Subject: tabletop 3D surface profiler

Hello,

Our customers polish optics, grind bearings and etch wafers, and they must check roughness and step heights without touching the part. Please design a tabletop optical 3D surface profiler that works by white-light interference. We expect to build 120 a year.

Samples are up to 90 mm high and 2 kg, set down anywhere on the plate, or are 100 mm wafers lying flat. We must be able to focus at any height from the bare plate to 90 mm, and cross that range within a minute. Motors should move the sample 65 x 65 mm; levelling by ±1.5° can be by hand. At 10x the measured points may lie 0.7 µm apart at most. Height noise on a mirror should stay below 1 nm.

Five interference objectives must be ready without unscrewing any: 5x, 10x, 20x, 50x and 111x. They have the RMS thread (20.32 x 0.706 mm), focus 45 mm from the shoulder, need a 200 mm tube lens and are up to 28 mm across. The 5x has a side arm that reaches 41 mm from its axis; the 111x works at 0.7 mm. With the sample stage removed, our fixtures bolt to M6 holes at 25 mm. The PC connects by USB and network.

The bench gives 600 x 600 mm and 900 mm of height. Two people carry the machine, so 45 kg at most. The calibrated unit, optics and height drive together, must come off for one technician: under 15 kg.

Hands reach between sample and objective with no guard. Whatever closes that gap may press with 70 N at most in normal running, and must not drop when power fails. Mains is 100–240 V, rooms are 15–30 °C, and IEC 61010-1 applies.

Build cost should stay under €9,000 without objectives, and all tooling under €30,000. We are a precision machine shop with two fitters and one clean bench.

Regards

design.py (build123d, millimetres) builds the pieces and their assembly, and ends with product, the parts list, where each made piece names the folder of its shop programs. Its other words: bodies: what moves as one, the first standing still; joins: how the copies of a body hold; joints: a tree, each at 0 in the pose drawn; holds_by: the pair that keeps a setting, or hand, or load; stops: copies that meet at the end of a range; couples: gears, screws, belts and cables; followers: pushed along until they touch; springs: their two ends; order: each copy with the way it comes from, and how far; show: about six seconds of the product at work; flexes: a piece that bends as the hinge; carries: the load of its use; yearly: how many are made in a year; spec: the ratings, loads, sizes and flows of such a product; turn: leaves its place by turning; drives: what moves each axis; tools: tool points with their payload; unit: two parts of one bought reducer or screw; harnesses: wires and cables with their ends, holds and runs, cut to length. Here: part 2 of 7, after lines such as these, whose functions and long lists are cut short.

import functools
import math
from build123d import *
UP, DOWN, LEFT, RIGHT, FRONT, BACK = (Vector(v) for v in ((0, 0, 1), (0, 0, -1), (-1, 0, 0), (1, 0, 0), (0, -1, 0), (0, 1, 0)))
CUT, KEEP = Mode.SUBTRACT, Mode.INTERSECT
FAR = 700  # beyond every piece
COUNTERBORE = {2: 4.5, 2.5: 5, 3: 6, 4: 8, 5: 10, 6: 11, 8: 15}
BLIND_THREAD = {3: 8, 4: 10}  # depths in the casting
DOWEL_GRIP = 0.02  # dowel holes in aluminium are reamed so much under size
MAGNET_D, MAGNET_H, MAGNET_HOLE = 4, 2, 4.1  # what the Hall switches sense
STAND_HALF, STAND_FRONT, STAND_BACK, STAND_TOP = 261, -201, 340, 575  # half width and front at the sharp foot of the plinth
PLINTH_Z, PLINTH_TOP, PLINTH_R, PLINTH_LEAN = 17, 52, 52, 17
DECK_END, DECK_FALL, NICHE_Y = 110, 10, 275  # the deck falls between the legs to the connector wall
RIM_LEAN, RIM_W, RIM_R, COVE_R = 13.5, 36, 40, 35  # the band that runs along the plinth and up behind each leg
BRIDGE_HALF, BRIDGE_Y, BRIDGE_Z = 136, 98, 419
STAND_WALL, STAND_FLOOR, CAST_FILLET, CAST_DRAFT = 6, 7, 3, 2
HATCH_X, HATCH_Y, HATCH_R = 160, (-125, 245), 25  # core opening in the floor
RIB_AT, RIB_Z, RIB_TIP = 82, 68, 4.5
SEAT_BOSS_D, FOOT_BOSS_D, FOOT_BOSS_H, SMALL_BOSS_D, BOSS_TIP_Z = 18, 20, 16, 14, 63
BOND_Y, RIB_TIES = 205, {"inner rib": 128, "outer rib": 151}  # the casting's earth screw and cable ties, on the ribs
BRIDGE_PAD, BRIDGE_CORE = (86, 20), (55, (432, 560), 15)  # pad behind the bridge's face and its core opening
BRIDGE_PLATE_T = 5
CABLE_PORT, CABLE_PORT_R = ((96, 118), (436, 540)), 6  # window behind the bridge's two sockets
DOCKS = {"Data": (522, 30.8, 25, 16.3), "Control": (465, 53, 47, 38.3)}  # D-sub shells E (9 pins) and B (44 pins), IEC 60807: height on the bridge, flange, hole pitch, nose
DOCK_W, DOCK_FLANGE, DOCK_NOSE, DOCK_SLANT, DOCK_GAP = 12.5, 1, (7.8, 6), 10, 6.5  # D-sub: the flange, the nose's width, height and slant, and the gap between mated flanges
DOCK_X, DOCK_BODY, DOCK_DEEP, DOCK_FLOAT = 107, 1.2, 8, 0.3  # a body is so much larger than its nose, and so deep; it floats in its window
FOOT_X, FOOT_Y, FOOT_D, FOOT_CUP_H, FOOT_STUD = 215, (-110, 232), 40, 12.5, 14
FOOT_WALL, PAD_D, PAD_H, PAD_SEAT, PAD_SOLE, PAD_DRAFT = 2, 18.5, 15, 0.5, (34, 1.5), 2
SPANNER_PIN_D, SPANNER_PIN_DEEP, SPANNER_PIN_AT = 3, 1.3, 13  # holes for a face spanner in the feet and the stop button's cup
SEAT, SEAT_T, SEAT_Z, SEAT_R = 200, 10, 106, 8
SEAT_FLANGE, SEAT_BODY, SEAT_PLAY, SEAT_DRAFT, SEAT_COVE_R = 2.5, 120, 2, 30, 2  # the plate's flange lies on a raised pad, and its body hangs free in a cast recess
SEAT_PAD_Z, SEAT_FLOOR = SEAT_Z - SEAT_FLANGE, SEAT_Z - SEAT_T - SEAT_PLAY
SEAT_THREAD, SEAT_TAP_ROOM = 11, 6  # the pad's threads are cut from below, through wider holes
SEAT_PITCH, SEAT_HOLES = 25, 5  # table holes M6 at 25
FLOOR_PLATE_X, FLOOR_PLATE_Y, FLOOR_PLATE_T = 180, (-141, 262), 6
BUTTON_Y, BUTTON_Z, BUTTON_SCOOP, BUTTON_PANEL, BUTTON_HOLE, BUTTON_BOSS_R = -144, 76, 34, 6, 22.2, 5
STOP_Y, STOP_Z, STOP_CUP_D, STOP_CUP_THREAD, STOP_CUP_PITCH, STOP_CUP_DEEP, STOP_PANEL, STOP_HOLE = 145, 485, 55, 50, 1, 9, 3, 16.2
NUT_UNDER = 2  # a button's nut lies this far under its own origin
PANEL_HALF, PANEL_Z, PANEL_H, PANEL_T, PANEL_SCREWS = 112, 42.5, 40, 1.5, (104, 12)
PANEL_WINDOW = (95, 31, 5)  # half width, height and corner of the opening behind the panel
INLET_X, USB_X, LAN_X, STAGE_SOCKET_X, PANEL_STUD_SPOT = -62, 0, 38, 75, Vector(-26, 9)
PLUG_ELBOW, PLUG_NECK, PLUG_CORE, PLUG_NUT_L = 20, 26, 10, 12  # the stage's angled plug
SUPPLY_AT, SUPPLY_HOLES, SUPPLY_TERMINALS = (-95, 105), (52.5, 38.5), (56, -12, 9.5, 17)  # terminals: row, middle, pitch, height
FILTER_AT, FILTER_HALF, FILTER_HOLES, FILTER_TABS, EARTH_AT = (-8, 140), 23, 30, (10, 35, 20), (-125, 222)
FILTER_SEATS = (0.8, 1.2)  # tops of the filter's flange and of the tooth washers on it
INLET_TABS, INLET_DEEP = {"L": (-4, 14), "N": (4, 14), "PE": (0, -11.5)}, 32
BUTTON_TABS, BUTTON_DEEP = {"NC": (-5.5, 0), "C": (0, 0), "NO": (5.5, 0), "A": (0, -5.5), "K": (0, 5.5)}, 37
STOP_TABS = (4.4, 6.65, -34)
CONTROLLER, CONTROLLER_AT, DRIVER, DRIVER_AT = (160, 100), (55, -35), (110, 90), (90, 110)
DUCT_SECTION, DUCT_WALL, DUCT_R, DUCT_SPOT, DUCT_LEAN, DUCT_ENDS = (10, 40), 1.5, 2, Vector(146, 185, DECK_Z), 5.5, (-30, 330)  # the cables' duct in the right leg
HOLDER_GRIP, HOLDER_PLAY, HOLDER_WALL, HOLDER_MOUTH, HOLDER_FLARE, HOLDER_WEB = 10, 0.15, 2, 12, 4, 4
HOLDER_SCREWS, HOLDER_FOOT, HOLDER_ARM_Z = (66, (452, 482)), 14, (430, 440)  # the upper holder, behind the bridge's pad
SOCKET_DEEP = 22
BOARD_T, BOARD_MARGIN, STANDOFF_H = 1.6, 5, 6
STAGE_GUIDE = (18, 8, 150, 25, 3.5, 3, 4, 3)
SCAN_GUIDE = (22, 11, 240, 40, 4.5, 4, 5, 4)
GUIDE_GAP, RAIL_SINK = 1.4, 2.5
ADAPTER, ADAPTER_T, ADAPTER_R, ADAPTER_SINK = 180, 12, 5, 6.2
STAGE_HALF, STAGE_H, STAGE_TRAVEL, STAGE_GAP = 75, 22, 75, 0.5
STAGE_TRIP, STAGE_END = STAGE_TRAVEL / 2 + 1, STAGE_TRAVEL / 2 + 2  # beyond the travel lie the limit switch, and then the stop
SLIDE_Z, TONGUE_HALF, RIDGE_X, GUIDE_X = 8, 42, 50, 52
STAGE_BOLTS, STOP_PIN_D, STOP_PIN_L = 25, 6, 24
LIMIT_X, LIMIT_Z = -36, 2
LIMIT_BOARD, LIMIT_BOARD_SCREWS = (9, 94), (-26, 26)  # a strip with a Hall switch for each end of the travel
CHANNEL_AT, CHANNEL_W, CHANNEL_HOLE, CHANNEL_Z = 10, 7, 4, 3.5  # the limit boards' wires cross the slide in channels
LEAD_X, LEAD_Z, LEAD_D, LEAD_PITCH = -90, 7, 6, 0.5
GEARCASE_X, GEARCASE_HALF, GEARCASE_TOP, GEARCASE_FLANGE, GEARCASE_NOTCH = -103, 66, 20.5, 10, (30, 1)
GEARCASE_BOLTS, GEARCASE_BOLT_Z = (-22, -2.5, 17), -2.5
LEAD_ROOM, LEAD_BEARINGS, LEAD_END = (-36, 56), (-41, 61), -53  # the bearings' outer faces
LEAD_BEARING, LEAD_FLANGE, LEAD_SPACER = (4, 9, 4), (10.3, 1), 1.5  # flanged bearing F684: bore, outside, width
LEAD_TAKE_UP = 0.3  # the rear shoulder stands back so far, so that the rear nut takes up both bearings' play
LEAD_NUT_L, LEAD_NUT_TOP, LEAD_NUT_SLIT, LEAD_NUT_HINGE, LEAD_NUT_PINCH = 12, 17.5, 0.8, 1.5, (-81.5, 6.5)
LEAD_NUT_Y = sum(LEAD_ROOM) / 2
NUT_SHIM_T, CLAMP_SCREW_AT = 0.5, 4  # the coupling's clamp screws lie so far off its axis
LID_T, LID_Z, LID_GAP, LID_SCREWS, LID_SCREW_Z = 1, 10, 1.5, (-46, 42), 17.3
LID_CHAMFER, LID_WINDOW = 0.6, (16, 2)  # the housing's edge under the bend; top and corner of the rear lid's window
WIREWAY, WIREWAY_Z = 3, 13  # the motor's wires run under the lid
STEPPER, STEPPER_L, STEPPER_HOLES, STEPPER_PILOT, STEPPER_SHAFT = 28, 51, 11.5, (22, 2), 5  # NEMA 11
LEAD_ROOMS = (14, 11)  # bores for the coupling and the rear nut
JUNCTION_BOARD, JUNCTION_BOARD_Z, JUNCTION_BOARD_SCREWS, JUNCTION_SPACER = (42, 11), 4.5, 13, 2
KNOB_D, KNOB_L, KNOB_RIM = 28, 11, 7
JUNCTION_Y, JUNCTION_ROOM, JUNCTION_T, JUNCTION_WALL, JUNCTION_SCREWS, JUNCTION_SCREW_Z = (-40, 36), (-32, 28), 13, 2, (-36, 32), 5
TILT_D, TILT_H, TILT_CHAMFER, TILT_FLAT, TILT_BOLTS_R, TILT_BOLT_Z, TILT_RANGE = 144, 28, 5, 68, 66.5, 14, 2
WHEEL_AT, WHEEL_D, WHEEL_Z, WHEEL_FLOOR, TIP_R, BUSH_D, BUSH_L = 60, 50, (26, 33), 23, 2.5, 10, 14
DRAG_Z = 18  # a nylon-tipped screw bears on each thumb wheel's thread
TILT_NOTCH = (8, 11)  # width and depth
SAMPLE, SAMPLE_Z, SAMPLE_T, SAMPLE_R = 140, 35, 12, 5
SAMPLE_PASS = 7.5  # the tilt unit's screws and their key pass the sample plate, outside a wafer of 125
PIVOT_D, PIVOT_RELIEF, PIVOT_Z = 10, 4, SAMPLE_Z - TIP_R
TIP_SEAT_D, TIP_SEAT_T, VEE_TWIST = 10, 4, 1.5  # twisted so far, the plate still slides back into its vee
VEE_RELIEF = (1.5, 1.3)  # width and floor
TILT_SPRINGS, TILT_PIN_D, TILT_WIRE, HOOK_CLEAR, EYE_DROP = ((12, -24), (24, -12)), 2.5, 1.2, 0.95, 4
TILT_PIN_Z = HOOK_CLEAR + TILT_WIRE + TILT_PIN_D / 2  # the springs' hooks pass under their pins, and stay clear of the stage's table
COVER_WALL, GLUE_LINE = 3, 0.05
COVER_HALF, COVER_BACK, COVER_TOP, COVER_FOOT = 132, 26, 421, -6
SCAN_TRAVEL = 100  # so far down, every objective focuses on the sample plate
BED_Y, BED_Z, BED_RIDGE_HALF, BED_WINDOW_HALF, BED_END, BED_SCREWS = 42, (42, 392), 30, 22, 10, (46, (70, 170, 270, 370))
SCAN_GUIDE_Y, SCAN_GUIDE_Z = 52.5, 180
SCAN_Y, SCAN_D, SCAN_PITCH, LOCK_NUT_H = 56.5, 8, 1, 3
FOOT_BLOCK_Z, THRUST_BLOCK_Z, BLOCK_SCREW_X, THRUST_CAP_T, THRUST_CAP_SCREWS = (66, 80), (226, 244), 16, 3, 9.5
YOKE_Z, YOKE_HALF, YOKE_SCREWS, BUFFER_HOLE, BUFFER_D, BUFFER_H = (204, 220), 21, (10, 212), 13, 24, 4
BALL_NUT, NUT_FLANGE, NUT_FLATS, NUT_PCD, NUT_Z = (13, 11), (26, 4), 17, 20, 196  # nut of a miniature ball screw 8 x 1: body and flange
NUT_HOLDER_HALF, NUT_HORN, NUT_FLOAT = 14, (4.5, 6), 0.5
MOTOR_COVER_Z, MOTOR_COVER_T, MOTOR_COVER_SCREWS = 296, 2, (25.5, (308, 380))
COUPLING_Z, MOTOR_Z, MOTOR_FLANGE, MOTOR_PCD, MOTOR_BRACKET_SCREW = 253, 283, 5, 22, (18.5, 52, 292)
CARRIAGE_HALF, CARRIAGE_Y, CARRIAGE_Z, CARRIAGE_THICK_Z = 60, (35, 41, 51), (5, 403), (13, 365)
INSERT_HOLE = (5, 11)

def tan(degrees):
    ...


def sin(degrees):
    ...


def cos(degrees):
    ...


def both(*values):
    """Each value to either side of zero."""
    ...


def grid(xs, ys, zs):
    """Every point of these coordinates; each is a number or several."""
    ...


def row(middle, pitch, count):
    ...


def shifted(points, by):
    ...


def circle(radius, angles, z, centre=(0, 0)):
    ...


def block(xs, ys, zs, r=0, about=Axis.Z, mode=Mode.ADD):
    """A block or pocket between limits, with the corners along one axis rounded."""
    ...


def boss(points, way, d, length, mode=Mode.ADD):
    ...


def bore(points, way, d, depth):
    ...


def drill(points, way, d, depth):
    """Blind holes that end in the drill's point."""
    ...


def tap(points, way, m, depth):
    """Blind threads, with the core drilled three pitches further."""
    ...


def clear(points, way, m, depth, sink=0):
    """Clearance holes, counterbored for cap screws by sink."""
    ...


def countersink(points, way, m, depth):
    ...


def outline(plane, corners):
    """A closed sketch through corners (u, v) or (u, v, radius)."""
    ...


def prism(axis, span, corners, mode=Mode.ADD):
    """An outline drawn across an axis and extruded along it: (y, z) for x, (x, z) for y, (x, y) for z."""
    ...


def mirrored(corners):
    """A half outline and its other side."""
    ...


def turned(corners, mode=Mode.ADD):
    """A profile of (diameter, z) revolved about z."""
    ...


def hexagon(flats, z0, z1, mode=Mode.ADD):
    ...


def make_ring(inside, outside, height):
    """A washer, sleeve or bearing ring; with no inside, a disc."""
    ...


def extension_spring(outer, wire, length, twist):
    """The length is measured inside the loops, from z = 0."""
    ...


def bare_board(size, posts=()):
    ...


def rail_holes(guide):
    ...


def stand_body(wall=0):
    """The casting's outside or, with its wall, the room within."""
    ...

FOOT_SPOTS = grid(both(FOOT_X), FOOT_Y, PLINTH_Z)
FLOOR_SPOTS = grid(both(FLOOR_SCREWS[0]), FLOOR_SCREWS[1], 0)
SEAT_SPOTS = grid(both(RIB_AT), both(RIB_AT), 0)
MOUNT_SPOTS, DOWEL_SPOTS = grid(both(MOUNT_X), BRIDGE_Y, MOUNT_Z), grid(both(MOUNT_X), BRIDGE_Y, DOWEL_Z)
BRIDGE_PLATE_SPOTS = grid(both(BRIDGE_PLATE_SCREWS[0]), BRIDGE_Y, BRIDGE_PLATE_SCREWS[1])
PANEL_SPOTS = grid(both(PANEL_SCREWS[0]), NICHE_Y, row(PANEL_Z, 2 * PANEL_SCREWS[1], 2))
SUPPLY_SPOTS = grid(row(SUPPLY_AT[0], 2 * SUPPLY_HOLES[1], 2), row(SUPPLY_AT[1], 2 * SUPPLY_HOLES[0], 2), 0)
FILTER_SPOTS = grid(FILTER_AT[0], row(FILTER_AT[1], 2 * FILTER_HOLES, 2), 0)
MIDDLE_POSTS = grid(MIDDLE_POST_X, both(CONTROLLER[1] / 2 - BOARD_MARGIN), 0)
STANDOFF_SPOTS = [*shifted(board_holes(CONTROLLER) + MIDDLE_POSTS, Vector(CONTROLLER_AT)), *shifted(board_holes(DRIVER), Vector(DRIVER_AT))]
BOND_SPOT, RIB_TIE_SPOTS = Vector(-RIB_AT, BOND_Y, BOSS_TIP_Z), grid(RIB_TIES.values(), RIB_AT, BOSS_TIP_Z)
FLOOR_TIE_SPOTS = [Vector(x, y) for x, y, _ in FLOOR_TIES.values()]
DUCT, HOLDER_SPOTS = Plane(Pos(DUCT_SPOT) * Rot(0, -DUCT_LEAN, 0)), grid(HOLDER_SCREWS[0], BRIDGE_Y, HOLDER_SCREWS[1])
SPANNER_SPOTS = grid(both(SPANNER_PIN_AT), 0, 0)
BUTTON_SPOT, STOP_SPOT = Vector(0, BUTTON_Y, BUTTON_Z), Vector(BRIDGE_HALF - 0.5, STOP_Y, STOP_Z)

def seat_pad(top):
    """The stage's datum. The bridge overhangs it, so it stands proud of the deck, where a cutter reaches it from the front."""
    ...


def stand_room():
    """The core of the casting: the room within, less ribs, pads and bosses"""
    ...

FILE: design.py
def make_stand_casting():
    with BuildPart() as stand:
        add(stand_body())
        seat_pad(SEAT_PAD_Z)
        add(stand_room(), mode=CUT)
        # underside
        block(both(HATCH_X), HATCH_Y, (0, PLINTH_Z + STAND_FLOOR + 1), HATCH_R, mode=CUT)
        bore(FLOOR_SPOTS, UP, 4, PLINTH_Z + STAND_FLOOR + 1)
        bore(FOOT_SPOTS, UP, 8, FOOT_BOSS_H)
        tap([BOND_SPOT], UP, 4, BLIND_THREAD[4])
        tap(RIB_TIE_SPOTS, UP, 3, BLIND_THREAD[3])
        # deck
        bore(SEAT_SPOTS, UP, 4, SEAT_Z)
        drill(SEAT_SPOTS, UP, SEAT_TAP_ROOM, SEAT_PAD_Z - SEAT_THREAD)
        bore([BUTTON_SPOT], FRONT, BUTTON_SCOOP, COVE_R)
        bore([BUTTON_SPOT], BACK, BUTTON_HOLE, BUTTON_PANEL + 1)
        # bridge
        block(both(BRIDGE_CORE[0]), (0, BRIDGE_Y + BRIDGE_PAD[1] + 1), *BRIDGE_CORE[1:], Axis.Y, CUT)
        block(CABLE_PORT[0], (0, BRIDGE_Y + STAND_WALL + 1), CABLE_PORT[1], CABLE_PORT_R, Axis.Y, CUT)
        bore(MOUNT_SPOTS, BACK, 8, BRIDGE_PAD[1] + 1)
        bore(DOWEL_SPOTS, BACK, 8 - DOWEL_GRIP, BRIDGE_PAD[1] + 1)
        tap(BRIDGE_PLATE_SPOTS, BACK, 4, BLIND_THREAD[4])
        countersink(HOLDER_SPOTS, BACK, 4, BRIDGE_PAD[1] + 1)
        bore([STOP_SPOT], RIGHT, STOP_CUP_D + 1, STAND_WALL)
        bore([STOP_SPOT], LEFT, STOP_CUP_THREAD, 2 * STAND_WALL)
        # connector wall
        block(both(PANEL_WINDOW[0]), (NICHE_Y - 2 * STAND_WALL, NICHE_Y + 1), row(PANEL_Z, PANEL_WINDOW[1], 2), PANEL_WINDOW[2], Axis.Y, CUT)
        bore(PANEL_SPOTS, FRONT, 3, STAND_WALL + 1)
    return stand.part


def dock_spots(y):
    """The screws of both D-subs."""
    return [p for z, _, pitch, _ in DOCKS.values() for p in grid(DOCK_X, y, row(z, pitch, 2))]


def dock_windows(span, lift=0):
    more = 2 * (DOCK_BODY + DOCK_FLOAT)
    for z, _, _, nose in DOCKS.values():
        block(row(DOCK_X, DOCK_NOSE[0] + more, 2), span, row(z + lift, nose + more, 2), 3, Axis.Y, CUT)


def d_shape(length, grown, span, mode=Mode.ADD):
    x, y, r = DOCK_NOSE[0] / 2 + grown, length / 2 + grown, 2.5 + grown
    short = y - 2 * x * tan(DOCK_SLANT)
    prism("z", span, [(-x, -y, r), (x, -short, r), (x, short, r), (-x, y, r)], mode)


def make_d_sub(name, male):
    """Its flange lies on z = 0, and its contacts are left out"""
    (_, length, pitch, nose), span = DOCKS[name], (DOCK_FLANGE, DOCK_FLANGE + DOCK_NOSE[1])
    with BuildPart() as connector:
        block(both(DOCK_W / 2), both(length / 2), (0, DOCK_FLANGE), 1.5)
        block(both(DOCK_NOSE[0] / 2 + DOCK_BODY), both(nose / 2 + DOCK_BODY), (-DOCK_DEEP, 0), 3)
        d_shape(nose, 0.6 if male else 0, span)
        if male:
            d_shape(nose, 0.15, span, CUT)
        clear(grid(0, both(pitch / 2), 0), UP, 3, DOCK_FLANGE)
    return connector.part


def make_bridge_plate():
    """The dark facing of the bridge, which closes its core opening and carries the head's two sockets."""
    half, low, top, span = BRIDGE_HALF - 1, BRIDGE_Z + 1, STAND_TOP - 1, (BRIDGE_Y - BRIDGE_PLATE_T, BRIDGE_Y)
    with BuildPart() as plate:
        prism("y", span, mirrored([(half, low, 4), (half, top - RIM_W, 30), (half - RIM_W * tan(RIM_LEAN), top, 4)]))
        dock_windows(span)
        bore(dock_spots(BRIDGE_Y), FRONT, 3, BRIDGE_PLATE_T)
        clear(MOUNT_SPOTS + DOWEL_SPOTS, FRONT, 8, BRIDGE_PLATE_T)
        countersink(shifted(BRIDGE_PLATE_SPOTS, FRONT * BRIDGE_PLATE_T), BACK, 4, BRIDGE_PLATE_T)
    return plate.part


def duct_section(plane, z, grown):
    """The duct's outline, larger all round."""
    return outline(plane.offset(z), mirrored([(DUCT_SECTION[0] / 2 + grown, y, DUCT_R + grown) for y in both(DUCT_SECTION[1] / 2 + grown)]))


def make_leg_duct():
    """Leads five cables down the right leg, side by side and clear of the rough casting"""
    with BuildPart() as duct:
        for grown, mode in ((0, Mode.ADD), (-DUCT_WALL, CUT)):
            extrude(duct_section(Plane.XY, DUCT_ENDS[0], grown), amount=DUCT_ENDS[1] - DUCT_ENDS[0], dir=UP, mode=mode)
    return duct.part


def duct_socket(end, side):
    """A socket for the duct's lower (-1) or upper (1) end, with a funnel that keeps the cables off its sawn edge"""
    rim, mouth = HOLDER_PLAY + HOLDER_WALL, end + side * HOLDER_MOUTH
    loft([duct_section(DUCT, z, grown) for z, grown in ((end - side * HOLDER_GRIP, rim), (end, rim), (mouth, HOLDER_FLARE - DUCT_WALL + HOLDER_WALL))], ruled=True)
    loft([duct_section(DUCT, z, grown) for z, grown in ((end, -DUCT_WALL), (mouth + side * HOLDER_MOUTH, 2 * HOLDER_FLARE - DUCT_WALL))], ruled=True, mode=CUT)
    extrude(duct_section(DUCT, end, HOLDER_PLAY), amount=2 * HOLDER_GRIP, dir=DUCT.z_dir * -side, mode=CUT)


def make_upper_duct_holder():
    x, y, half = HOLDER_SCREWS[0], BRIDGE_Y + BRIDGE_PAD[1], HOLDER_FOOT / 2
    end = DUCT.from_local_coords(UP * DUCT_ENDS[1])
    with BuildPart() as holder:
        block(row(x, HOLDER_FOOT, 2), (y, y + HOLDER_FOOT), (HOLDER_ARM_Z[0], HOLDER_SCREWS[1][1] + half))
        fillet(holder.edges().filter_by(Axis.Y).group_by(Axis.Z)[-1], HOLDER_WEB)
        prism("z", HOLDER_ARM_Z, [(x - half, y + HOLDER_FOOT), (x + half, y + half), (end.X, end.Y - DUCT_SECTION[1] / 2), (end.X, end.Y)])
        duct_socket(DUCT_ENDS[1] + HOLDER_PLAY, 1)
        drill(shifted(HOLDER_SPOTS, BACK * BRIDGE_PAD[1]), BACK, *INSERT_HOLE)
    return holder.part


def make_lower_duct_holder():
    """Its foot is clamped between the rib's two bosses and their tie mounts."""
    end, under = DUCT.from_local_coords(UP * DUCT_ENDS[0]), BOSS_TIP_Z - HOLDER_WEB
    inner, outer, front, back = RIB_TIES["inner rib"] - SEAT_BOSS_D / 2, RIB_TIES["outer rib"] + SEAT_BOSS_D / 2, *row(RIB_AT, SEAT_BOSS_D, 2)
    reach = end.Y - DUCT_SECTION[1] / 2
    with BuildPart() as holder:
        prism("z", (under, BOSS_TIP_Z), [(inner, front, 4), (outer, front, 4), (outer, back, 4), *((end.X + x, (back + reach) / 2) for x in both(-HOLDER_WEB / 2)), (inner, back, 4)])
        prism("x", row(end.X, HOLDER_WEB, 2), [(back, under), ((back + reach) / 2, under), (reach, end.Z - HOLDER_GRIP), (reach, end.Z + HOLDER_GRIP - 1), (back, BOSS_TIP_Z + HOLDER_GRIP, 4)])
        duct_socket(DUCT_ENDS[0], -1)
        clear(RIB_TIE_SPOTS, DOWN, 3, HOLDER_WEB)
    return holder.part


def make_seat_plate():
    with BuildPart() as plate:
        block(both(SEAT / 2), both(SEAT / 2), (-SEAT_FLANGE, 0), SEAT_R)
        block(both(SEAT_BODY / 2), both(SEAT_BODY / 2), (-SEAT_T, 0), 2 * SEAT_R)
        countersink(SEAT_SPOTS, DOWN, 4, SEAT_FLANGE)
        bore(grid(row(0, SEAT_PITCH, SEAT_HOLES), row(0, SEAT_PITCH, SEAT_HOLES), 0), DOWN, 6, SEAT_T)
    return plate.part


def make_foot_cup():
    """Its rim stands clear of the bench, and lands on it under twice the machine's weight."""
    seat, room = PAD_H - PLINTH_Z, FOOT_D - 2 * FOOT_WALL
    with BuildPart() as cup:
        turned([(0, FOOT_STUD), (6.5, FOOT_STUD), (8, FOOT_STUD - 0.75), (8, 2.5), (6, 2.5), (6, 0), (FOOT_D, 0), (FOOT_D, -FOOT_CUP_H), (room, -FOOT_CUP_H), (room, seat - PAD_SEAT), (PAD_D + 0.2, seat - PAD_SEAT), (PAD_D + 0.2, seat), (0, seat)])
        bore(SPANNER_SPOTS, DOWN, SPANNER_PIN_D, FOOT_CUP_H)
    return cup.part


def make_isolating_pad():
    """A free column of 40 Shore A on a sole. It sinks 2.1 under its 100 N; the machine then bounces at 12 Hz and sways at 4 Hz"""
    sole, t = PAD_SOLE
    with BuildPart() as pad:
        turned([(0, 0), (sole, 0), (sole - t, t), (PAD_D + 2 * (PAD_H - t) * tan(PAD_DRAFT), t, 1), (PAD_D, PAD_H), (0, PAD_H)])
    return pad.part


def make_floor_plate():
    """Closes the base and carries the electronics; its top lies on z = 0."""
    under = DOWN * FLOOR_PLATE_T
    with BuildPart() as plate:
        block(both(FLOOR_PLATE_X), FLOOR_PLATE_Y, (-FLOOR_PLATE_T, 0), 12)
        countersink(shifted(FLOOR_SPOTS, under), UP, 4, FLOOR_PLATE_T)
        bore([Vector(EARTH_AT)], DOWN, 4, FLOOR_PLATE_T)
        countersink(shifted(SUPPLY_SPOTS, under), UP, 3, FLOOR_PLATE_T)
        bore(STANDOFF_SPOTS + FILTER_SPOTS + FLOOR_TIE_SPOTS, DOWN, 3, FLOOR_PLATE_T)
        with BuildSketch():  # air slots
            with Locations((SUPPLY_AT[0], CONTROLLER_AT[1]), (DRIVER_AT[0], HATCH_Y[1] - 42)), GridLocations(14, 0, 8, 1):
                SlotOverall(60, 6, rotation=90)
        extrude(amount=-FLOOR_PLATE_T, mode=CUT)
    return plate.part


def make_connector_panel():
    """Lies flat, its outside up"""
    with BuildPart() as panel:
        block(both(PANEL_HALF), both(PANEL_H / 2), (0, PANEL_T), 3)
        clear(grid(both(PANEL_SCREWS[0]), both(PANEL_SCREWS[1]), 0), UP, 3, PANEL_T)
        block(row(INLET_X, 47.5, 2), both(13.75), (0, PANEL_T), 1.5, mode=CUT)  # IEC 60320 C14 inlet with switch and fuse
        bore(grid((USB_X, LAN_X), 0, 0), UP, 22.2, PANEL_T)
        bore([RIGHT * STAGE_SOCKET_X], UP, 16.2, PANEL_T)
        bore([PANEL_STUD_SPOT], UP, 4, PANEL_T)
    return panel.part


def make_controller_board():
    return bare_board(CONTROLLER, MIDDLE_POSTS)


def make_driver_board():
    return bare_board(DRIVER)


def make_power_supply():
    along, middle, pitch, high = SUPPLY_TERMINALS
    with BuildPart() as supply:
        block((-64.5, 47.5), both(48.5), (0, 30))
        block(both(64.5), both(48.5), (0, 1.5))
        block((47.5, 62.5), (-46, 22), (0, high))
        for y in row(middle, pitch, 8):
            block((47.5, 62.5), row(y, 1.5, 2), (0, 25))
        boss(grid(along, row(middle, pitch, 7), high), UP, 6.6, 2.5)
        bore(grid(row(-8.5, 8, 12), row(0, 8, 10), 30), DOWN, 5, 1)
        bore(grid(both(SUPPLY_HOLES[0]), both(SUPPLY_HOLES[1]), 0), UP, 3, 2.5)
    return supply.part


def make_mains_filter():
    with BuildPart() as can:
        block(both(17.5), both(FILTER_HALF), (0, 29), 3)
        block(both(7), both(FILTER_HOLES + 5), (0, FILTER_SEATS[0]), 4)
        clear(grid(0, both(FILTER_HOLES), 0), UP, 3, 1)
    return can.part


def make_filter_terminals():
    """One end's two tabs and their insulating bush, as one piece"""
    x, reach, z = FILTER_TABS
    with BuildPart() as bush:
        block(both(x + 4.5), (FILTER_HALF, FILTER_HALF + 3), row(z, 8, 2), 2, Axis.Y)
        for at in both(x):
            block(row(at, 6.3, 2), (FILTER_HALF, reach), row(z, 0.8, 2))
    return bush.part


def make_mains_inlet():
    with BuildPart() as inlet:
        block(both(15.5), both(25.75), (0, 3), 2)
        block(both(13.55), both(23.55), (-24, 0), 2.3)
        prism("z", (-13.5, 3), mirrored([(12.3, -21.8), (12.3, -10.2), (7.3, -5.2)]), CUT)
        for x, y in ((-7, -15.5), (7, -15.5), (0, -11.5)):
            block(row(x, 2, 2), row(y, 4, 2), (-14, 1.5))
        for x, y in INLET_TABS.values():
            block(row(x, 0.8, 2), row(y, 4.8, 2), (-INLET_DEEP, -24))
        block(both(9.6), row(14, 13, 2), (-6, 3), mode=CUT)
        block(both(12), row(0.3, 8, 2), (2.5, 3), mode=CUT)  # fuse drawer
        for side in both(1):
            prism("y", both(4), [(side * 13.25, -PANEL_T - 0.1), (side * 14.5, -PANEL_T - 0.1), (side * 13.25, -PANEL_T - 7)])
    return inlet.part


def make_mains_rocker():
    with BuildPart() as rocker:
        prism("y", both(6.3), [(-8.8, 3.2), (0, 1.8), (8.8, 3.2), (8.2, -3), (-8.2, -3)])
    return rocker.part


def make_power_switch():
    with BuildPart() as body:
        turned([(0, -30), (20, -30), (20, -16), (22, -16), (22, 0), (25, 0), (25, 1.4), (23.4, 2.2), (19.4, 2.2), (19.4, 1.95), (17.2, 1.95), (17.2, -3.3), (0, -3.3)])
        for x, y in BUTTON_TABS.values():
            block(row(x, 0.5, 2), row(y, 2.8, 2), (-BUTTON_DEEP, -30))
    return body.part


def make_power_switch_nut():
    with BuildPart() as nut:
        hexagon(25, -NUT_UNDER - 3, -NUT_UNDER)
        bore([Vector()], DOWN, 22.08, FAR)
    return nut.part


def make_power_button():
    with BuildPart() as button:
        turned([(0, -0.3), (17, -0.3), (17, 2.5, 0.25), (0, 2.5)])
    return button.part


def make_stop_cup():
    floor, root, room = -STOP_CUP_DEEP - STOP_PANEL, STOP_CUP_THREAD - 1.6, STOP_CUP_THREAD - 6
    with BuildPart() as cup:
        turned([(STOP_HOLE, floor), (root, floor), (STOP_CUP_THREAD, floor + 0.8), (STOP_CUP_THREAD, -2), (root, -2), (root, 0), (STOP_CUP_D, 0), (STOP_CUP_D, 2, 1), (room, 2, 1), (room, -STOP_CUP_DEEP, 1), (STOP_HOLE, -STOP_CUP_DEEP)])
        drill(shifted(SPANNER_SPOTS, DOWN * STOP_CUP_DEEP), DOWN, SPANNER_PIN_D, SPANNER_PIN_DEEP)
    return cup.part


def make_stop_switch():
    with BuildPart() as body:
        turned([(0, -9.5), (16, -9.5), (16, 0), (20, 0), (20, 5, 1.2), (13.4, 5), (13.4, 0), (0, 0)])
    return body.part


def make_stop_switch_nut():
    with BuildPart() as nut:
        turned([(16, -NUT_UNDER), (20, -NUT_UNDER), (20, -NUT_UNDER - 4), (16, -NUT_UNDER - 4)])
        bore(circle(10, range(0, 360, 30), 0), DOWN, 2, FAR)
    return nut.part


def make_stop_contacts():
    with BuildPart() as contacts:
        block(both(10), both(10), (-15.5, -9.5), 2)
        for x in both(STOP_TABS[0]):
            block(row(x, 8.5, 2), both(8.9), (-28, -15.5))
            for y in both(STOP_TABS[1]):
                block(row(x, 2.8, 2), row(y, 0.5, 2), (STOP_TABS[2], -28))
    return contacts.part


def make_stop_button():
    with BuildPart() as button:
        turned([(0, 4.2), (13.1, 4.2), (13.1, 13), (30, 13, 1.5), (30, 27, 7), (0, 27)])
    return button.part


def panel_socket(thread_d, mouth):
    """A round feed-through that a nut holds from behind"""
    with BuildPart() as socket:
        turned([(0, -SOCKET_DEEP), (thread_d - 2, -SOCKET_DEEP), (thread_d - 2, -10), (thread_d, -10), (thread_d, 0), (thread_d + 4, 0), (thread_d + 4, 3), (0, 3)])
        if len(mouth) == 2:
            block(both(mouth[0] / 2), both(mouth[1] / 2), (-7, 3), mode=CUT)
        else:
            bore([UP * 3], DOWN, mouth[0], 9)
    return socket.part


def make_usb_socket():
    return panel_socket(22, (8.5, 7.8))  # USB type B


def make_network_socket():
    return panel_socket(22, (11.9, 8.4))  # RJ45


def make_stage_socket():
    return panel_socket(16, (12,))  # M12, IEC 61076-2-101


def make_stage_plug():
    with BuildPart() as plug:
        turned([(0, -8), (PLUG_CORE, -8), (PLUG_CORE, PLUG_NUT_L), (13, PLUG_NUT_L), (13, PLUG_ELBOW + 7.5, 1), (0, PLUG_ELBOW + 7.5)])
        boss([UP * PLUG_ELBOW], FRONT, 11, PLUG_NECK)
    return plug.part


def make_stage_plug_nut():
    with BuildPart() as nut:
        turned([(PLUG_CORE, -8), (12, -8), (12, 0), (15, 0), (15, PLUG_NUT_L - 1), (13, PLUG_NUT_L), (PLUG_CORE, PLUG_NUT_L)])
        bore(circle(7.7, range(10, 360, 20), 3), UP, 1.4, PLUG_NUT_L)
    return nut.part


# ---------------------------------------------------------------- cross stage

GUIDE_OUT, GUIDE_TOP = GUIDE_X + STAGE_GUIDE[0], SLIDE_Z + STAGE_GUIDE[1]
TURN_OVER = Location((0, 0, 0), (1, -1, 0), 180)
STAGE_BOLT_SPOTS = grid(both(STAGE_BOLTS), both(STAGE_BOLTS), 0)
ADAPTER_SPOTS = grid(both(2 * SEAT_PITCH), both(2 * SEAT_PITCH), ADAPTER_T)
INNER_RAIL_SPOTS = grid(both(GUIDE_X + STAGE_GUIDE[4]), rail_holes(STAGE_GUIDE), SLIDE_Z)
OUTER_RAIL_SPOTS = grid(both(GUIDE_OUT - STAGE_GUIDE[4]), rail_holes(STAGE_GUIDE), STAGE_H)
PRELOAD_SPOTS = grid(-STAGE_HALF, [y for y in rail_holes(STAGE_GUIDE) if abs(y - LEAD_NUT_Y) > LEAD_NUT_L], (SLIDE_Z + GUIDE_TOP) / 2)
LEAD_NUT_SPOTS = grid(-STAGE_HALF, row(LEAD_NUT_Y, (LEAD_NUT_L + LEAD_NUT_SLIT) / 2, 2), WIREWAY_Z)
GEARCASE_SPOTS = grid(-STAGE_HALF, GEARCASE_BOLTS, GEARCASE_BOLT_Z)
STAGE_LIMIT_SPOTS = grid(LIMIT_X, LIMIT_BOARD_SCREWS, LIMIT_Z)
STAGE_MAGNET_SPOT, CROSSING_SPOT = Vector(LIMIT_X, 0, SLIDE_Z), Vector(-CHANNEL_AT, CHANNEL_AT)
PINCH_SPOT = Vector(LEAD_NUT_PINCH[0], LEAD_NUT_Y + LEAD_NUT_L / 2, LEAD_NUT_PINCH[1])
COUPLING_KEY_SPOTS = grid(LEAD_X + CLAMP_SCREW_AT, row(LEAD_END - 0.5, 10, 2), LEAD_Z)
KNOB_SCREW_SPOT = UP * KNOB_RIM / 2
STEPPER_SPOTS = grid(row(LEAD_X, 2 * STEPPER_HOLES, 2), -GEARCASE_HALF, row(LEAD_Z, 2 * STEPPER_HOLES, 2))
LID_SPOTS = grid(GEARCASE_X, LID_SCREWS, LID_SCREW_Z)
JUNCTION_SPOTS = grid(GEARCASE_X, JUNCTION_SCREWS, JUNCTION_SCREW_Z)
JUNCTION_OUTLET = Vector(GEARCASE_X - JUNCTION_T, sum(JUNCTION_Y) / 2, LEAD_Z)
JUNCTION_INLET = Vector(GEARCASE_X, CHANNEL_AT, -CHANNEL_Z)
JUNCTION_BOARD_SPOTS = grid(GEARCASE_X, row(JUNCTION_OUTLET.Y, 2 * JUNCTION_BOARD_SCREWS, 2), JUNCTION_BOARD_Z)
TILT_BOLT_SPOTS = circle(TILT_BOLTS_R, range(45, 360, 90), 0)


def on_lead(y):
    return Vector(LEAD_X, y, LEAD_Z)


def in_wireway(y):
    return Vector(GEARCASE_X + WIREWAY / 2, y, WIREWAY_Z)


def make_adapter_plate():
    with BuildPart() as plate:
        block(both(ADAPTER / 2), both(ADAPTER / 2), (0, ADAPTER_T), ADAPTER_R)
        clear(ADAPTER_SPOTS, DOWN, 6, ADAPTER_T, ADAPTER_SINK)
        bore(STAGE_BOLT_SPOTS, UP, 4, ADAPTER_T)
    return plate.part


def outer_slide():
    """What table and base of the stage have in common: tongue, rail seats, stop slot and the seat of the nut."""
    relief = GUIDE_X + STAGE_GUIDE[0] / 2
    with BuildPart() as slide:
        prism("y", both(STAGE_HALF), mirrored([(TONGUE_HALF, SLIDE_Z), (RIDGE_X + STAGE_GAP, GUIDE_TOP + STAGE_GAP), (relief, GUIDE_TOP + STAGE_GAP), (relief, GUIDE_TOP), (GUIDE_OUT, GUIDE_TOP), (GUIDE_OUT, SLIDE_Z), (STAGE_HALF, SLIDE_Z), (STAGE_HALF, STAGE_H)]))
        clear(OUTER_RAIL_SPOTS, DOWN, 4, STAGE_H - GUIDE_TOP, RAIL_SINK)
        for spots, m in ((PRELOAD_SPOTS, 3), (LEAD_NUT_SPOTS, 2.5)):
            bore(spots, RIGHT, m, STAGE_HALF - GUIDE_OUT)
        with BuildSketch():
            SlotOverall(2 * STAGE_END + STOP_PIN_D, STOP_PIN_D + 1, rotation=90)
        extrude(amount=STOP_PIN_L / 2 + 1, mode=CUT)
        bore([STAGE_MAGNET_SPOT], UP, MAGNET_HOLE, MAGNET_H)
    return slide.part


def make_stage_table():
    with BuildPart() as table:
        add(outer_slide())
        bore(STAGE_BOLT_SPOTS, UP, COUNTERBORE[4], STAGE_H)
        bore(TILT_BOLT_SPOTS, UP, 4, STAGE_H)
    return table.part


def make_stage_base():
    with BuildPart() as base:
        add(outer_slide())
        clear(STAGE_BOLT_SPOTS, UP, 4, STAGE_H, STAGE_H - 8)
    return base.part


def make_cross_slide():
    face, seat = SLIDE_Z - STAGE_GAP, GUIDE_X + (STAGE_GUIDE[0] - GUIDE_GAP) / 2
    with BuildPart() as half:
        prism("y", both(STAGE_HALF), mirrored([(STAGE_HALF, -STAGE_H), (STAGE_HALF, face), (seat, face), (seat, SLIDE_Z), (GUIDE_X, SLIDE_Z), (GUIDE_X, GUIDE_TOP - STAGE_GAP), (RIDGE_X + STAGE_GAP, GUIDE_TOP - STAGE_GAP), (TONGUE_HALF + STAGE_GAP, face)]))
        block(row(LIMIT_X, LIMIT_BOARD[0] + 1, 2), both(LIMIT_BOARD[1] / 2 + 2), (LIMIT_Z, SLIDE_Z), 3.5, mode=CUT)
        block((LIMIT_X, CHANNEL_W / 2 - CHANNEL_AT), row(CHANNEL_AT, CHANNEL_W, 2), (LIMIT_Z, SLIDE_Z), 3, mode=CUT)
        tap(INNER_RAIL_SPOTS, DOWN, 3, 6)
        tap(STAGE_LIMIT_SPOTS, DOWN, 2, 4)
        tap(GEARCASE_SPOTS, RIGHT, 3, 7)
    with BuildPart() as slide:
        add(half.part)
        add(TURN_OVER * half.part, mode=KEEP)
        block(row(-CHANNEL_AT, CHANNEL_W, 2), (CHANNEL_AT - CHANNEL_W / 2, STAGE_HALF + CHANNEL_W), (LIMIT_Z, SLIDE_Z), 3, mode=CUT)
        bore([CROSSING_SPOT + DOWN * STAGE_H], UP, CHANNEL_W - 1, 2 * STAGE_H)
        bore(shifted(STAGE_BOLT_SPOTS, DOWN * STAGE_H), UP, COUNTERBORE[4], 2 * STAGE_H)
        bore([DOWN * STAGE_H], UP, STOP_PIN_D - DOWEL_GRIP, 2 * STAGE_H)
    return slide.part


def make_screw_housing():
    low, flange = LEAD_Z - STEPPER / 2, GEARCASE_FLANGE - GEARCASE_HALF
    with BuildPart() as housing:
        prism("y", both(GEARCASE_HALF), [(GEARCASE_X, low), (-STAGE_HALF, low), (-STAGE_HALF, LEAD_Z), (-STAGE_HALF - 1, LEAD_Z), (-STAGE_HALF - 1, GEARCASE_TOP), (GEARCASE_X, GEARCASE_TOP)])
        prism("y", (flange + LID_GAP - 0.3, FAR), [(GEARCASE_X, GEARCASE_TOP), (GEARCASE_X + LID_CHAMFER, GEARCASE_TOP), (GEARCASE_X, GEARCASE_TOP - LID_CHAMFER)], CUT)
        block(row(LEAD_X, STEPPER, 2), (-GEARCASE_HALF, flange), row(LEAD_Z, STEPPER, 2))
        block((GEARCASE_X + WIREWAY + 1, 0), LEAD_ROOM, (LEAD_Z - 5, STAGE_H), 3.1, mode=CUT)
        block((-FAR, 0), (GEARCASE_NOTCH[0], FAR), (low, GEARCASE_NOTCH[1] - 1), mode=CUT)
        for deep, start in ((WIREWAY / 2, -FAR), (WIREWAY, STEPPER_PILOT[1] + 2 - GEARCASE_HALF)):  # the wireway is shallower beside the motor's pilot
            block((-FAR, GEARCASE_X + deep), (start, FAR), row(WIREWAY_Z, WIREWAY + 0.6, 2), 1.7, Axis.X, CUT)
        front = on_lead(-GEARCASE_HALF)
        for d, to in ((STEPPER_PILOT[0] + 0.05, STEPPER_PILOT[1] + 0.5 - GEARCASE_HALF), (LEAD_ROOMS[0], LEAD_BEARINGS[0] + LEAD_FLANGE[1]), (LEAD_BEARING[1], GEARCASE_HALF)):
            bore([front], BACK, d, to + GEARCASE_HALF)
        bore([on_lead(LEAD_BEARINGS[1] - LEAD_FLANGE[1])], BACK, LEAD_ROOMS[1], GEARCASE_HALF)
        bore(COUPLING_KEY_SPOTS, DOWN, 4, STEPPER)  # key holes for the coupling
        bore(LEAD_NUT_SPOTS, LEFT, 3, STEPPER)  # key holes for the nut's screws, which are tightened after its backlash is set
        tap(STEPPER_SPOTS, BACK, 2.5, 5)
        clear(shifted(GEARCASE_SPOTS, RIGHT * (GEARCASE_X + STAGE_HALF)), RIGHT, 3, STEPPER, 3.5)
        tap(LID_SPOTS, RIGHT, 2.5, 5)
    return housing.part


def make_rear_screw_housing():
    with BuildPart() as housing:
        add(make_screw_housing())
        tap(JUNCTION_SPOTS, RIGHT, 2.5, 5.5)
        tap(JUNCTION_BOARD_SPOTS, RIGHT, 2, 5)
        bore([JUNCTION_INLET], RIGHT, CHANNEL_HOLE, STEPPER)
    return housing.part


def make_housing_lid():
    out, top = GEARCASE_X - LID_T, GEARCASE_TOP + LID_T
    with BuildPart() as lid:
        prism("y", (GEARCASE_FLANGE - GEARCASE_HALF + LID_GAP, GEARCASE_HALF), [(out, LID_Z), (GEARCASE_X, LID_Z), (GEARCASE_X, GEARCASE_TOP, LID_T), (-STAGE_HALF - 1, GEARCASE_TOP), (-STAGE_HALF - 1, top), (out, top, 2 * LID_T)])
        clear(LID_SPOTS, LEFT, 2.5, LID_T)
    return lid.part


def make_rear_housing_lid():
    """Lets the wires out into the junction box"""
    with BuildPart() as lid:
        add(make_housing_lid())
        block((-FAR, 0), JUNCTION_ROOM, (0, LID_WINDOW[0]), LID_WINDOW[1], Axis.X, CUT)
    return lid.part

def lead_journal(face, side):
    """Corners of a lead screw's end, going outward: shoulder, bearing seat, relief and the thread for its nut."""
    seat, width = LEAD_BEARING[0], LEAD_BEARING[2] + (LEAD_TAKE_UP if side > 0 else 0)
    return [(d, face + side * z) for d, z in ((LEAD_D, -width - 1.4), (5.2, -width - 1), (5.2, -width), (seat, -width), (seat, 0.3), (3, 0.3), (3, LEAD_SPACER), (seat, LEAD_SPACER), (seat, 3.8), (3, 4.3))]


def make_stage_screw():
    """Its z is the stage's y."""
    front, rear = (lead_journal(face, side) for face, side in zip(LEAD_BEARINGS, both(1)))
    with BuildPart() as screw:
        turned([(0, LEAD_END), (2.4, LEAD_END), (3, LEAD_END + 0.3), *reversed(front), *rear, (0, rear[-1][1])])
    return screw.part


def make_lead_bearing():
    """The outer ring, its flange on top."""
    _, outside, width = LEAD_BEARING
    with BuildPart() as ring:
        turned([(6, -width), (outside, -width), (outside, -LEAD_FLANGE[1]), (LEAD_FLANGE[0], -LEAD_FLANGE[1]), (LEAD_FLANGE[0], 0), (6, 0)])
    return ring.part


def make_stage_nut():
    """A screw draws the slit together until the halves bear on opposite flanks of the thread"""
    out, seat, low, top = LEAD_X - 5.5, -STAGE_HALF - NUT_SHIM_T, LEAD_Z - 4.5, LEAD_NUT_TOP
    with BuildPart() as nut:
        prism("y", row(LEAD_NUT_Y, LEAD_NUT_L, 2), [(out, low), (-STAGE_HALF - 1, low), (-STAGE_HALF - 1, SLIDE_Z), (seat, SLIDE_Z), (seat, top), (out, top)])
        bore([on_lead(LEAD_ROOM[0])], BACK, LEAD_D, 2 * GEARCASE_HALF)
        clear(shifted(LEAD_NUT_SPOTS, RIGHT * (out + STAGE_HALF)), RIGHT, 2.5, STEPPER)
        block((-FAR, 0), row(LEAD_NUT_Y, LEAD_NUT_SLIT, 2), (low, top - LEAD_NUT_HINGE), mode=CUT)
        bore([PINCH_SPOT], FRONT, 2.5, LEAD_NUT_L)
        clear([PINCH_SPOT], FRONT, 2.5, LEAD_NUT_L / 2, 3)
    return nut.part


def make_nut_shim():
    """Its thickness is chosen on assembly, so that the nut lies in line with the screw's bearings"""
    with BuildPart() as shim:
        block((-STAGE_HALF - NUT_SHIM_T, -STAGE_HALF), row(LEAD_NUT_Y, LEAD_NUT_L, 2), (SLIDE_Z, LEAD_NUT_TOP), 1, Axis.X)
        clear(LEAD_NUT_SPOTS, LEFT, 2.5, NUT_SHIM_T)
    return shim.part


def make_stage_motor():
    with BuildPart() as motor:
        block(both(STEPPER / 2 - 0.3), both(STEPPER / 2 - 0.3), (-STEPPER_L, 0), 2)
        for caps in ((-STEPPER_L, 5 - STEPPER_L), (-7, 0)):
            block(both(STEPPER / 2), both(STEPPER / 2), caps, 1.5)
        boss([Vector()], UP, *STEPPER_PILOT)
        bore([UP * 2], DOWN, 5.1, FAR)
        bore(grid(both(STEPPER_HOLES), both(STEPPER_HOLES), 0), DOWN, 2.7, STEPPER_L)
        for p in grid(both(STEPPER / 2), both(STEPPER / 2), 0):
            block(row(p.X, 10.5, 2), row(p.Y, 10.5, 2), (-STEPPER_L, 5 - STEPPER_L), 2.5, mode=CUT)
    return motor.part


def make_stage_motor_shaft():
    with BuildPart() as shaft:
        turned([(0, -STEPPER_L - KNOB_L), (STEPPER_SHAFT, -STEPPER_L - KNOB_L), (STEPPER_SHAFT, 12), (0, 12)])
    return shaft.part


def bellows_coupling(d, length, first, second):
    """Two clamp hubs, bored first (at z = 0) and second, with a bellows between; their slits and screws are left out"""
    waves = [(d - 3 * (k % 4 in (1, 2)), length / 3 + (k // 2) * length / 15) for k in range(12)]
    with BuildPart() as coupling:
        turned([(first, 0), (d, 0), *waves, (d, length), (second, length), (second, length / 2), (first, length / 2)])
    return coupling.part


def make_stage_coupling():
    return bellows_coupling(12, 16, 5, 3)


def make_stage_knob():
    with BuildPart() as knob:
        turned([(STEPPER_SHAFT, 0), (KNOB_D - 1.5, 0), (KNOB_D, 0.75), (KNOB_D, KNOB_RIM - 0.75), (KNOB_D - 1.5, KNOB_RIM), (14, KNOB_RIM), (14, KNOB_L), (STEPPER_SHAFT, KNOB_L)])
        bore([KNOB_SCREW_SPOT], RIGHT, 3, KNOB_D)
    return knob.part


def make_junction_box():
    out, low, top = GEARCASE_X - JUNCTION_T, LEAD_Z - STEPPER / 2, LEAD_Z + STEPPER / 2
    with BuildPart() as box:
        block((out, GEARCASE_X), JUNCTION_Y, (low, top), 2, Axis.X)
        block((GEARCASE_X - LID_T - 0.1, 0), both(FAR), (LID_Z - 0.3, top), mode=CUT)
        block((out + JUNCTION_WALL, 0), JUNCTION_ROOM, (low + 1.5, top - 2), 3.5, Axis.X, CUT)
        clear(shifted(JUNCTION_SPOTS, LEFT * JUNCTION_T), RIGHT, 2.5, JUNCTION_T, JUNCTION_T - 6)
        bore([JUNCTION_OUTLET], RIGHT, 8, JUNCTION_WALL)
    return box.part


def make_junction_board():
    with BuildPart() as board:
        block(both(JUNCTION_BOARD[0] / 2), both(JUNCTION_BOARD[1] / 2), (0, BOARD_T), 1)
        bore(grid(both(JUNCTION_BOARD_SCREWS), 0, 0), UP, 2.2, BOARD_T)
    return board.part


def make_limit_board():
    with BuildPart() as board:
        block(both(LIMIT_BOARD[0] / 2), both(LIMIT_BOARD[1] / 2), (0, BOARD_T), 1)
        bore(grid(0, LIMIT_BOARD_SCREWS, 0), UP, 2.2, BOARD_T)
    return board.part


def make_cable_sleeve():
    """Bonded to the cable's jacket, so that its groove takes the pull."""
    with BuildPart() as sleeve:
        turned([(5.5, -3.2), (7.6, -3.2), (9.2, -2), (8, -2), (8, 0), (10, 0), (10, 1), (8, 1.5), (7, 14), (5.5, 14)])
    return sleeve.part


# ---------------------------------------------------------------- tilt unit

WHEEL_WAYS = (FRONT, RIGHT)
WHEEL_SPOTS = [way * WHEEL_AT for way in WHEEL_WAYS]
DRAG_SPOTS = [spot + way * LEAD_D / 2 + UP * DRAG_Z for spot, way in zip(WHEEL_SPOTS, WHEEL_WAYS)]
TILT_SPRING_SPOTS = [Vector(p) for p in TILT_SPRINGS]
BUSH_Z, TIP_SOCKET_Z = WHEEL_FLOOR - BUSH_L, PIVOT_Z - 1.4
PIVOT_SEAT_Z = (PIVOT_Z - 1, PIVOT_Z - PIVOT_D / 2 / sin(30))  # mouth and apex of the 60 degree cone
PIVOT_CONE, VEE_APEX = PIVOT_D / 2 / cos(45), TIP_R / cos(45) - TIP_R
TILT_SPRING_Z = (TILT_PIN_Z - TILT_PIN_D / 2, SAMPLE_Z - EYE_DROP + 0.15)


def make_tilt_base():
    hub, apex = PIVOT_SEAT_Z
    with BuildPart() as base:
        turned([(0, 0), (TILT_D, 0), (TILT_D, TILT_H - TILT_CHAMFER), (TILT_D - 2 * TILT_CHAMFER, TILT_H), (20, TILT_H), (20, hub), (2 * (hub - apex) * tan(30), hub), (0, apex)])
        drill([UP * hub], DOWN, PIVOT_RELIEF, hub - apex)
        for way, spot in zip(WHEEL_WAYS, WHEEL_SPOTS):
            split(bisect_by=Plane(way * TILT_FLAT, z_dir=way), keep=Keep.BOTTOM)
            bore([spot + UP * WHEEL_FLOOR], UP, WHEEL_D + 4, TILT_H)
            bore([spot], UP, BUSH_D, TILT_H)
            bore([spot + UP * DRAG_Z], way, 3, BUSH_D)
        clear(shifted(TILT_BOLT_SPOTS, UP * TILT_H), DOWN, 4, TILT_H, TILT_H - TILT_BOLT_Z)
        for spot in TILT_BOLT_SPOTS:  # the counterbores open through the rim
            with BuildSketch(Plane(spot + UP * TILT_H, UP, spot)):
                SlotOverall(2 * TILT_NOTCH[1], TILT_NOTCH[0])
            extrude(amount=BUSH_D, mode=CUT)
        bore(TILT_SPRING_SPOTS, UP, 11, TILT_H)
        with BuildSketch(), Locations(*TILT_SPRINGS):
            SlotOverall(18.5, TILT_PIN_D + 0.2, rotation=-45)
        extrude(amount=TILT_PIN_Z + TILT_PIN_D / 2, mode=CUT)
    return base.part


def make_sample_plate():
    apex = PIVOT_Z + PIVOT_CONE - SAMPLE_Z
    with BuildPart() as plate:
        block(both(SAMPLE / 2), both(SAMPLE / 2), (0, SAMPLE_T), SAMPLE_R)
        chamfer(plate.edges().group_by(Axis.Z)[-1], 0.5)
        turned([(0, 0), (2 * apex, 0), (0, apex)], CUT)
        drill([Vector()], UP, PIVOT_RELIEF, apex)
        bore(WHEEL_SPOTS, UP, TIP_SEAT_D + 0.05, TIP_SEAT_T)
        tap(TILT_SPRING_SPOTS, UP, 4, 7)
        bore(TILT_BOLT_SPOTS, UP, SAMPLE_PASS, SAMPLE_T)
    return plate.part


def make_tilt_wheel():
    """Thumb wheel and fine screw in one, with the seat of a hardened ball; heights as in the tilt unit."""
    (low, top), root = WHEEL_Z, LEAD_D - 0.8
    with BuildPart() as wheel:
        turned([(0, BUSH_Z), (root, BUSH_Z), (LEAD_D, BUSH_Z + 0.4), (LEAD_D, low - 1.2), (root, low - 1.2), (root, low), (WHEEL_D - 2, low), (WHEEL_D, low + 1), (WHEEL_D, top - 1), (WHEEL_D - 2, top), (0, top)])
        drill([UP * top], DOWN, 2 * TIP_R + GLUE_LINE, top - TIP_SOCKET_Z)
    return wheel.part


def make_tilt_bush():
    """Pressed in with its lead-in first; the drag screw passes its wall toward +x."""
    outside = BUSH_D + 0.04
    with BuildPart() as bush:
        turned([(LEAD_D, 0), (outside - 0.5, 0), (outside, 0.8), (outside, BUSH_L), (LEAD_D, BUSH_L)])
        clear([UP * (DRAG_Z - BUSH_Z)], RIGHT, 3, BUSH_D)
    return bush.part


def make_flat_seat():
    return make_ring(0, TIP_SEAT_D, TIP_SEAT_T)


def make_vee_seat():
    """Its groove points at the pivot, and keeps the sample plate from turning"""
    apex = VEE_APEX
    with BuildPart() as seat:
        turned([(0, -1), (TIP_SEAT_D, -1), (TIP_SEAT_D, TIP_SEAT_T), (0, TIP_SEAT_T)])
        prism("y", both(TIP_SEAT_D), [(-apex - 1, -1), (apex + 1, -1), (0, apex)], CUT)
        block(both(VEE_RELIEF[0] / 2), both(TIP_SEAT_D), (0, VEE_RELIEF[1]), mode=CUT)  # run-out for the grinding wheel
    return seat.part


def make_spring_eye():
    with BuildPart() as eye:
        turned([(0, -0.8), (6, -0.8), (6, 0), (4, 0), (4, 6), (0, 6)])
        block(both(0.7), both(2.5), (-EYE_DROP - 1.5, 0))
        bore([Vector(-1, 0, 1.2 - EYE_DROP)], RIGHT, 2.4, 2)
    return eye.part


def make_tilt_spring():
    """The pair pulls with 106 N, 42 N of it on the pivot and 32 N on each thumb wheel"""
    return extension_spring(8, TILT_WIRE, TILT_SPRING_Z[1] - TILT_SPRING_Z[0], 0)


# ---------------------------------------------------------------- scan drive

SCAN_GUIDE_OUT, SCAN_GUIDE_FRONT = BED_RIDGE_HALF + SCAN_GUIDE[0], SCAN_GUIDE_Y - SCAN_GUIDE[1]
SCAN_RUNNER_Z = SCAN_GUIDE_Z + SCAN_TRAVEL / 2
BED_FACE, BLOCK_FRONT, BLOCK_HALF, MOUNT_Y = SCAN_GUIDE_Y + 0.5, BED_Y + 0.5, BED_WINDOW_HALF - 0.1, BRIDGE_Y - BRIDGE_PLATE_T
BED_SPOTS = grid(both(BED_SCREWS[0]), BED_FACE, BED_SCREWS[1])
FIXED_RAIL_SPOTS = grid(both(BED_RIDGE_HALF + SCAN_GUIDE[4]), SCAN_GUIDE_Y, [SCAN_GUIDE_Z + z for z in rail_holes(SCAN_GUIDE)])
RUNNER_SPOTS = grid(both(SCAN_GUIDE_OUT - SCAN_GUIDE[4]), COVER_BACK, [SCAN_RUNNER_Z + z for z in rail_holes(SCAN_GUIDE)])
SCAN_PRELOAD_SPOTS = grid(-CARRIAGE_HALF, SCAN_GUIDE_FRONT + 5, [SCAN_RUNNER_Z + z for z in rail_holes(SCAN_GUIDE)])
FOOT_BLOCK_SPOTS, THRUST_BLOCK_SPOTS = (grid(both(BLOCK_SCREW_X), BLOCK_FRONT, sum(zs) / 2) for zs in (FOOT_BLOCK_Z, THRUST_BLOCK_Z))
THRUST_CAP_SPOTS = grid(both(THRUST_CAP_SCREWS), both(THRUST_CAP_SCREWS), 0)
MOTOR_BRACKET_SPOTS = grid(both(MOTOR_BRACKET_SCREW[0]), *MOTOR_BRACKET_SCREW[1:])
MOTOR_SPOTS = circle(MOTOR_PCD / 2, range(45, 360, 90), 0)
MOTOR_COVER_SPOTS = grid(both(MOTOR_COVER_SCREWS[0]), BED_Y, MOTOR_COVER_SCREWS[1])
MOTOR_COVER_RELIEF = BED_Y - MOTOR_COVER_T - 0.5
YOKE_SPOTS, SCAN_NUT_SPOTS = grid(both(YOKE_SCREWS[0]), COVER_BACK, YOKE_SCREWS[1]), grid(0, row(SCAN_Y, NUT_PCD, 2), NUT_Z)
KEEPER_SPOTS = grid(both(NUT_HOLDER_HALF), SCAN_Y, NUT_Z - BALL_NUT[1] / 2)
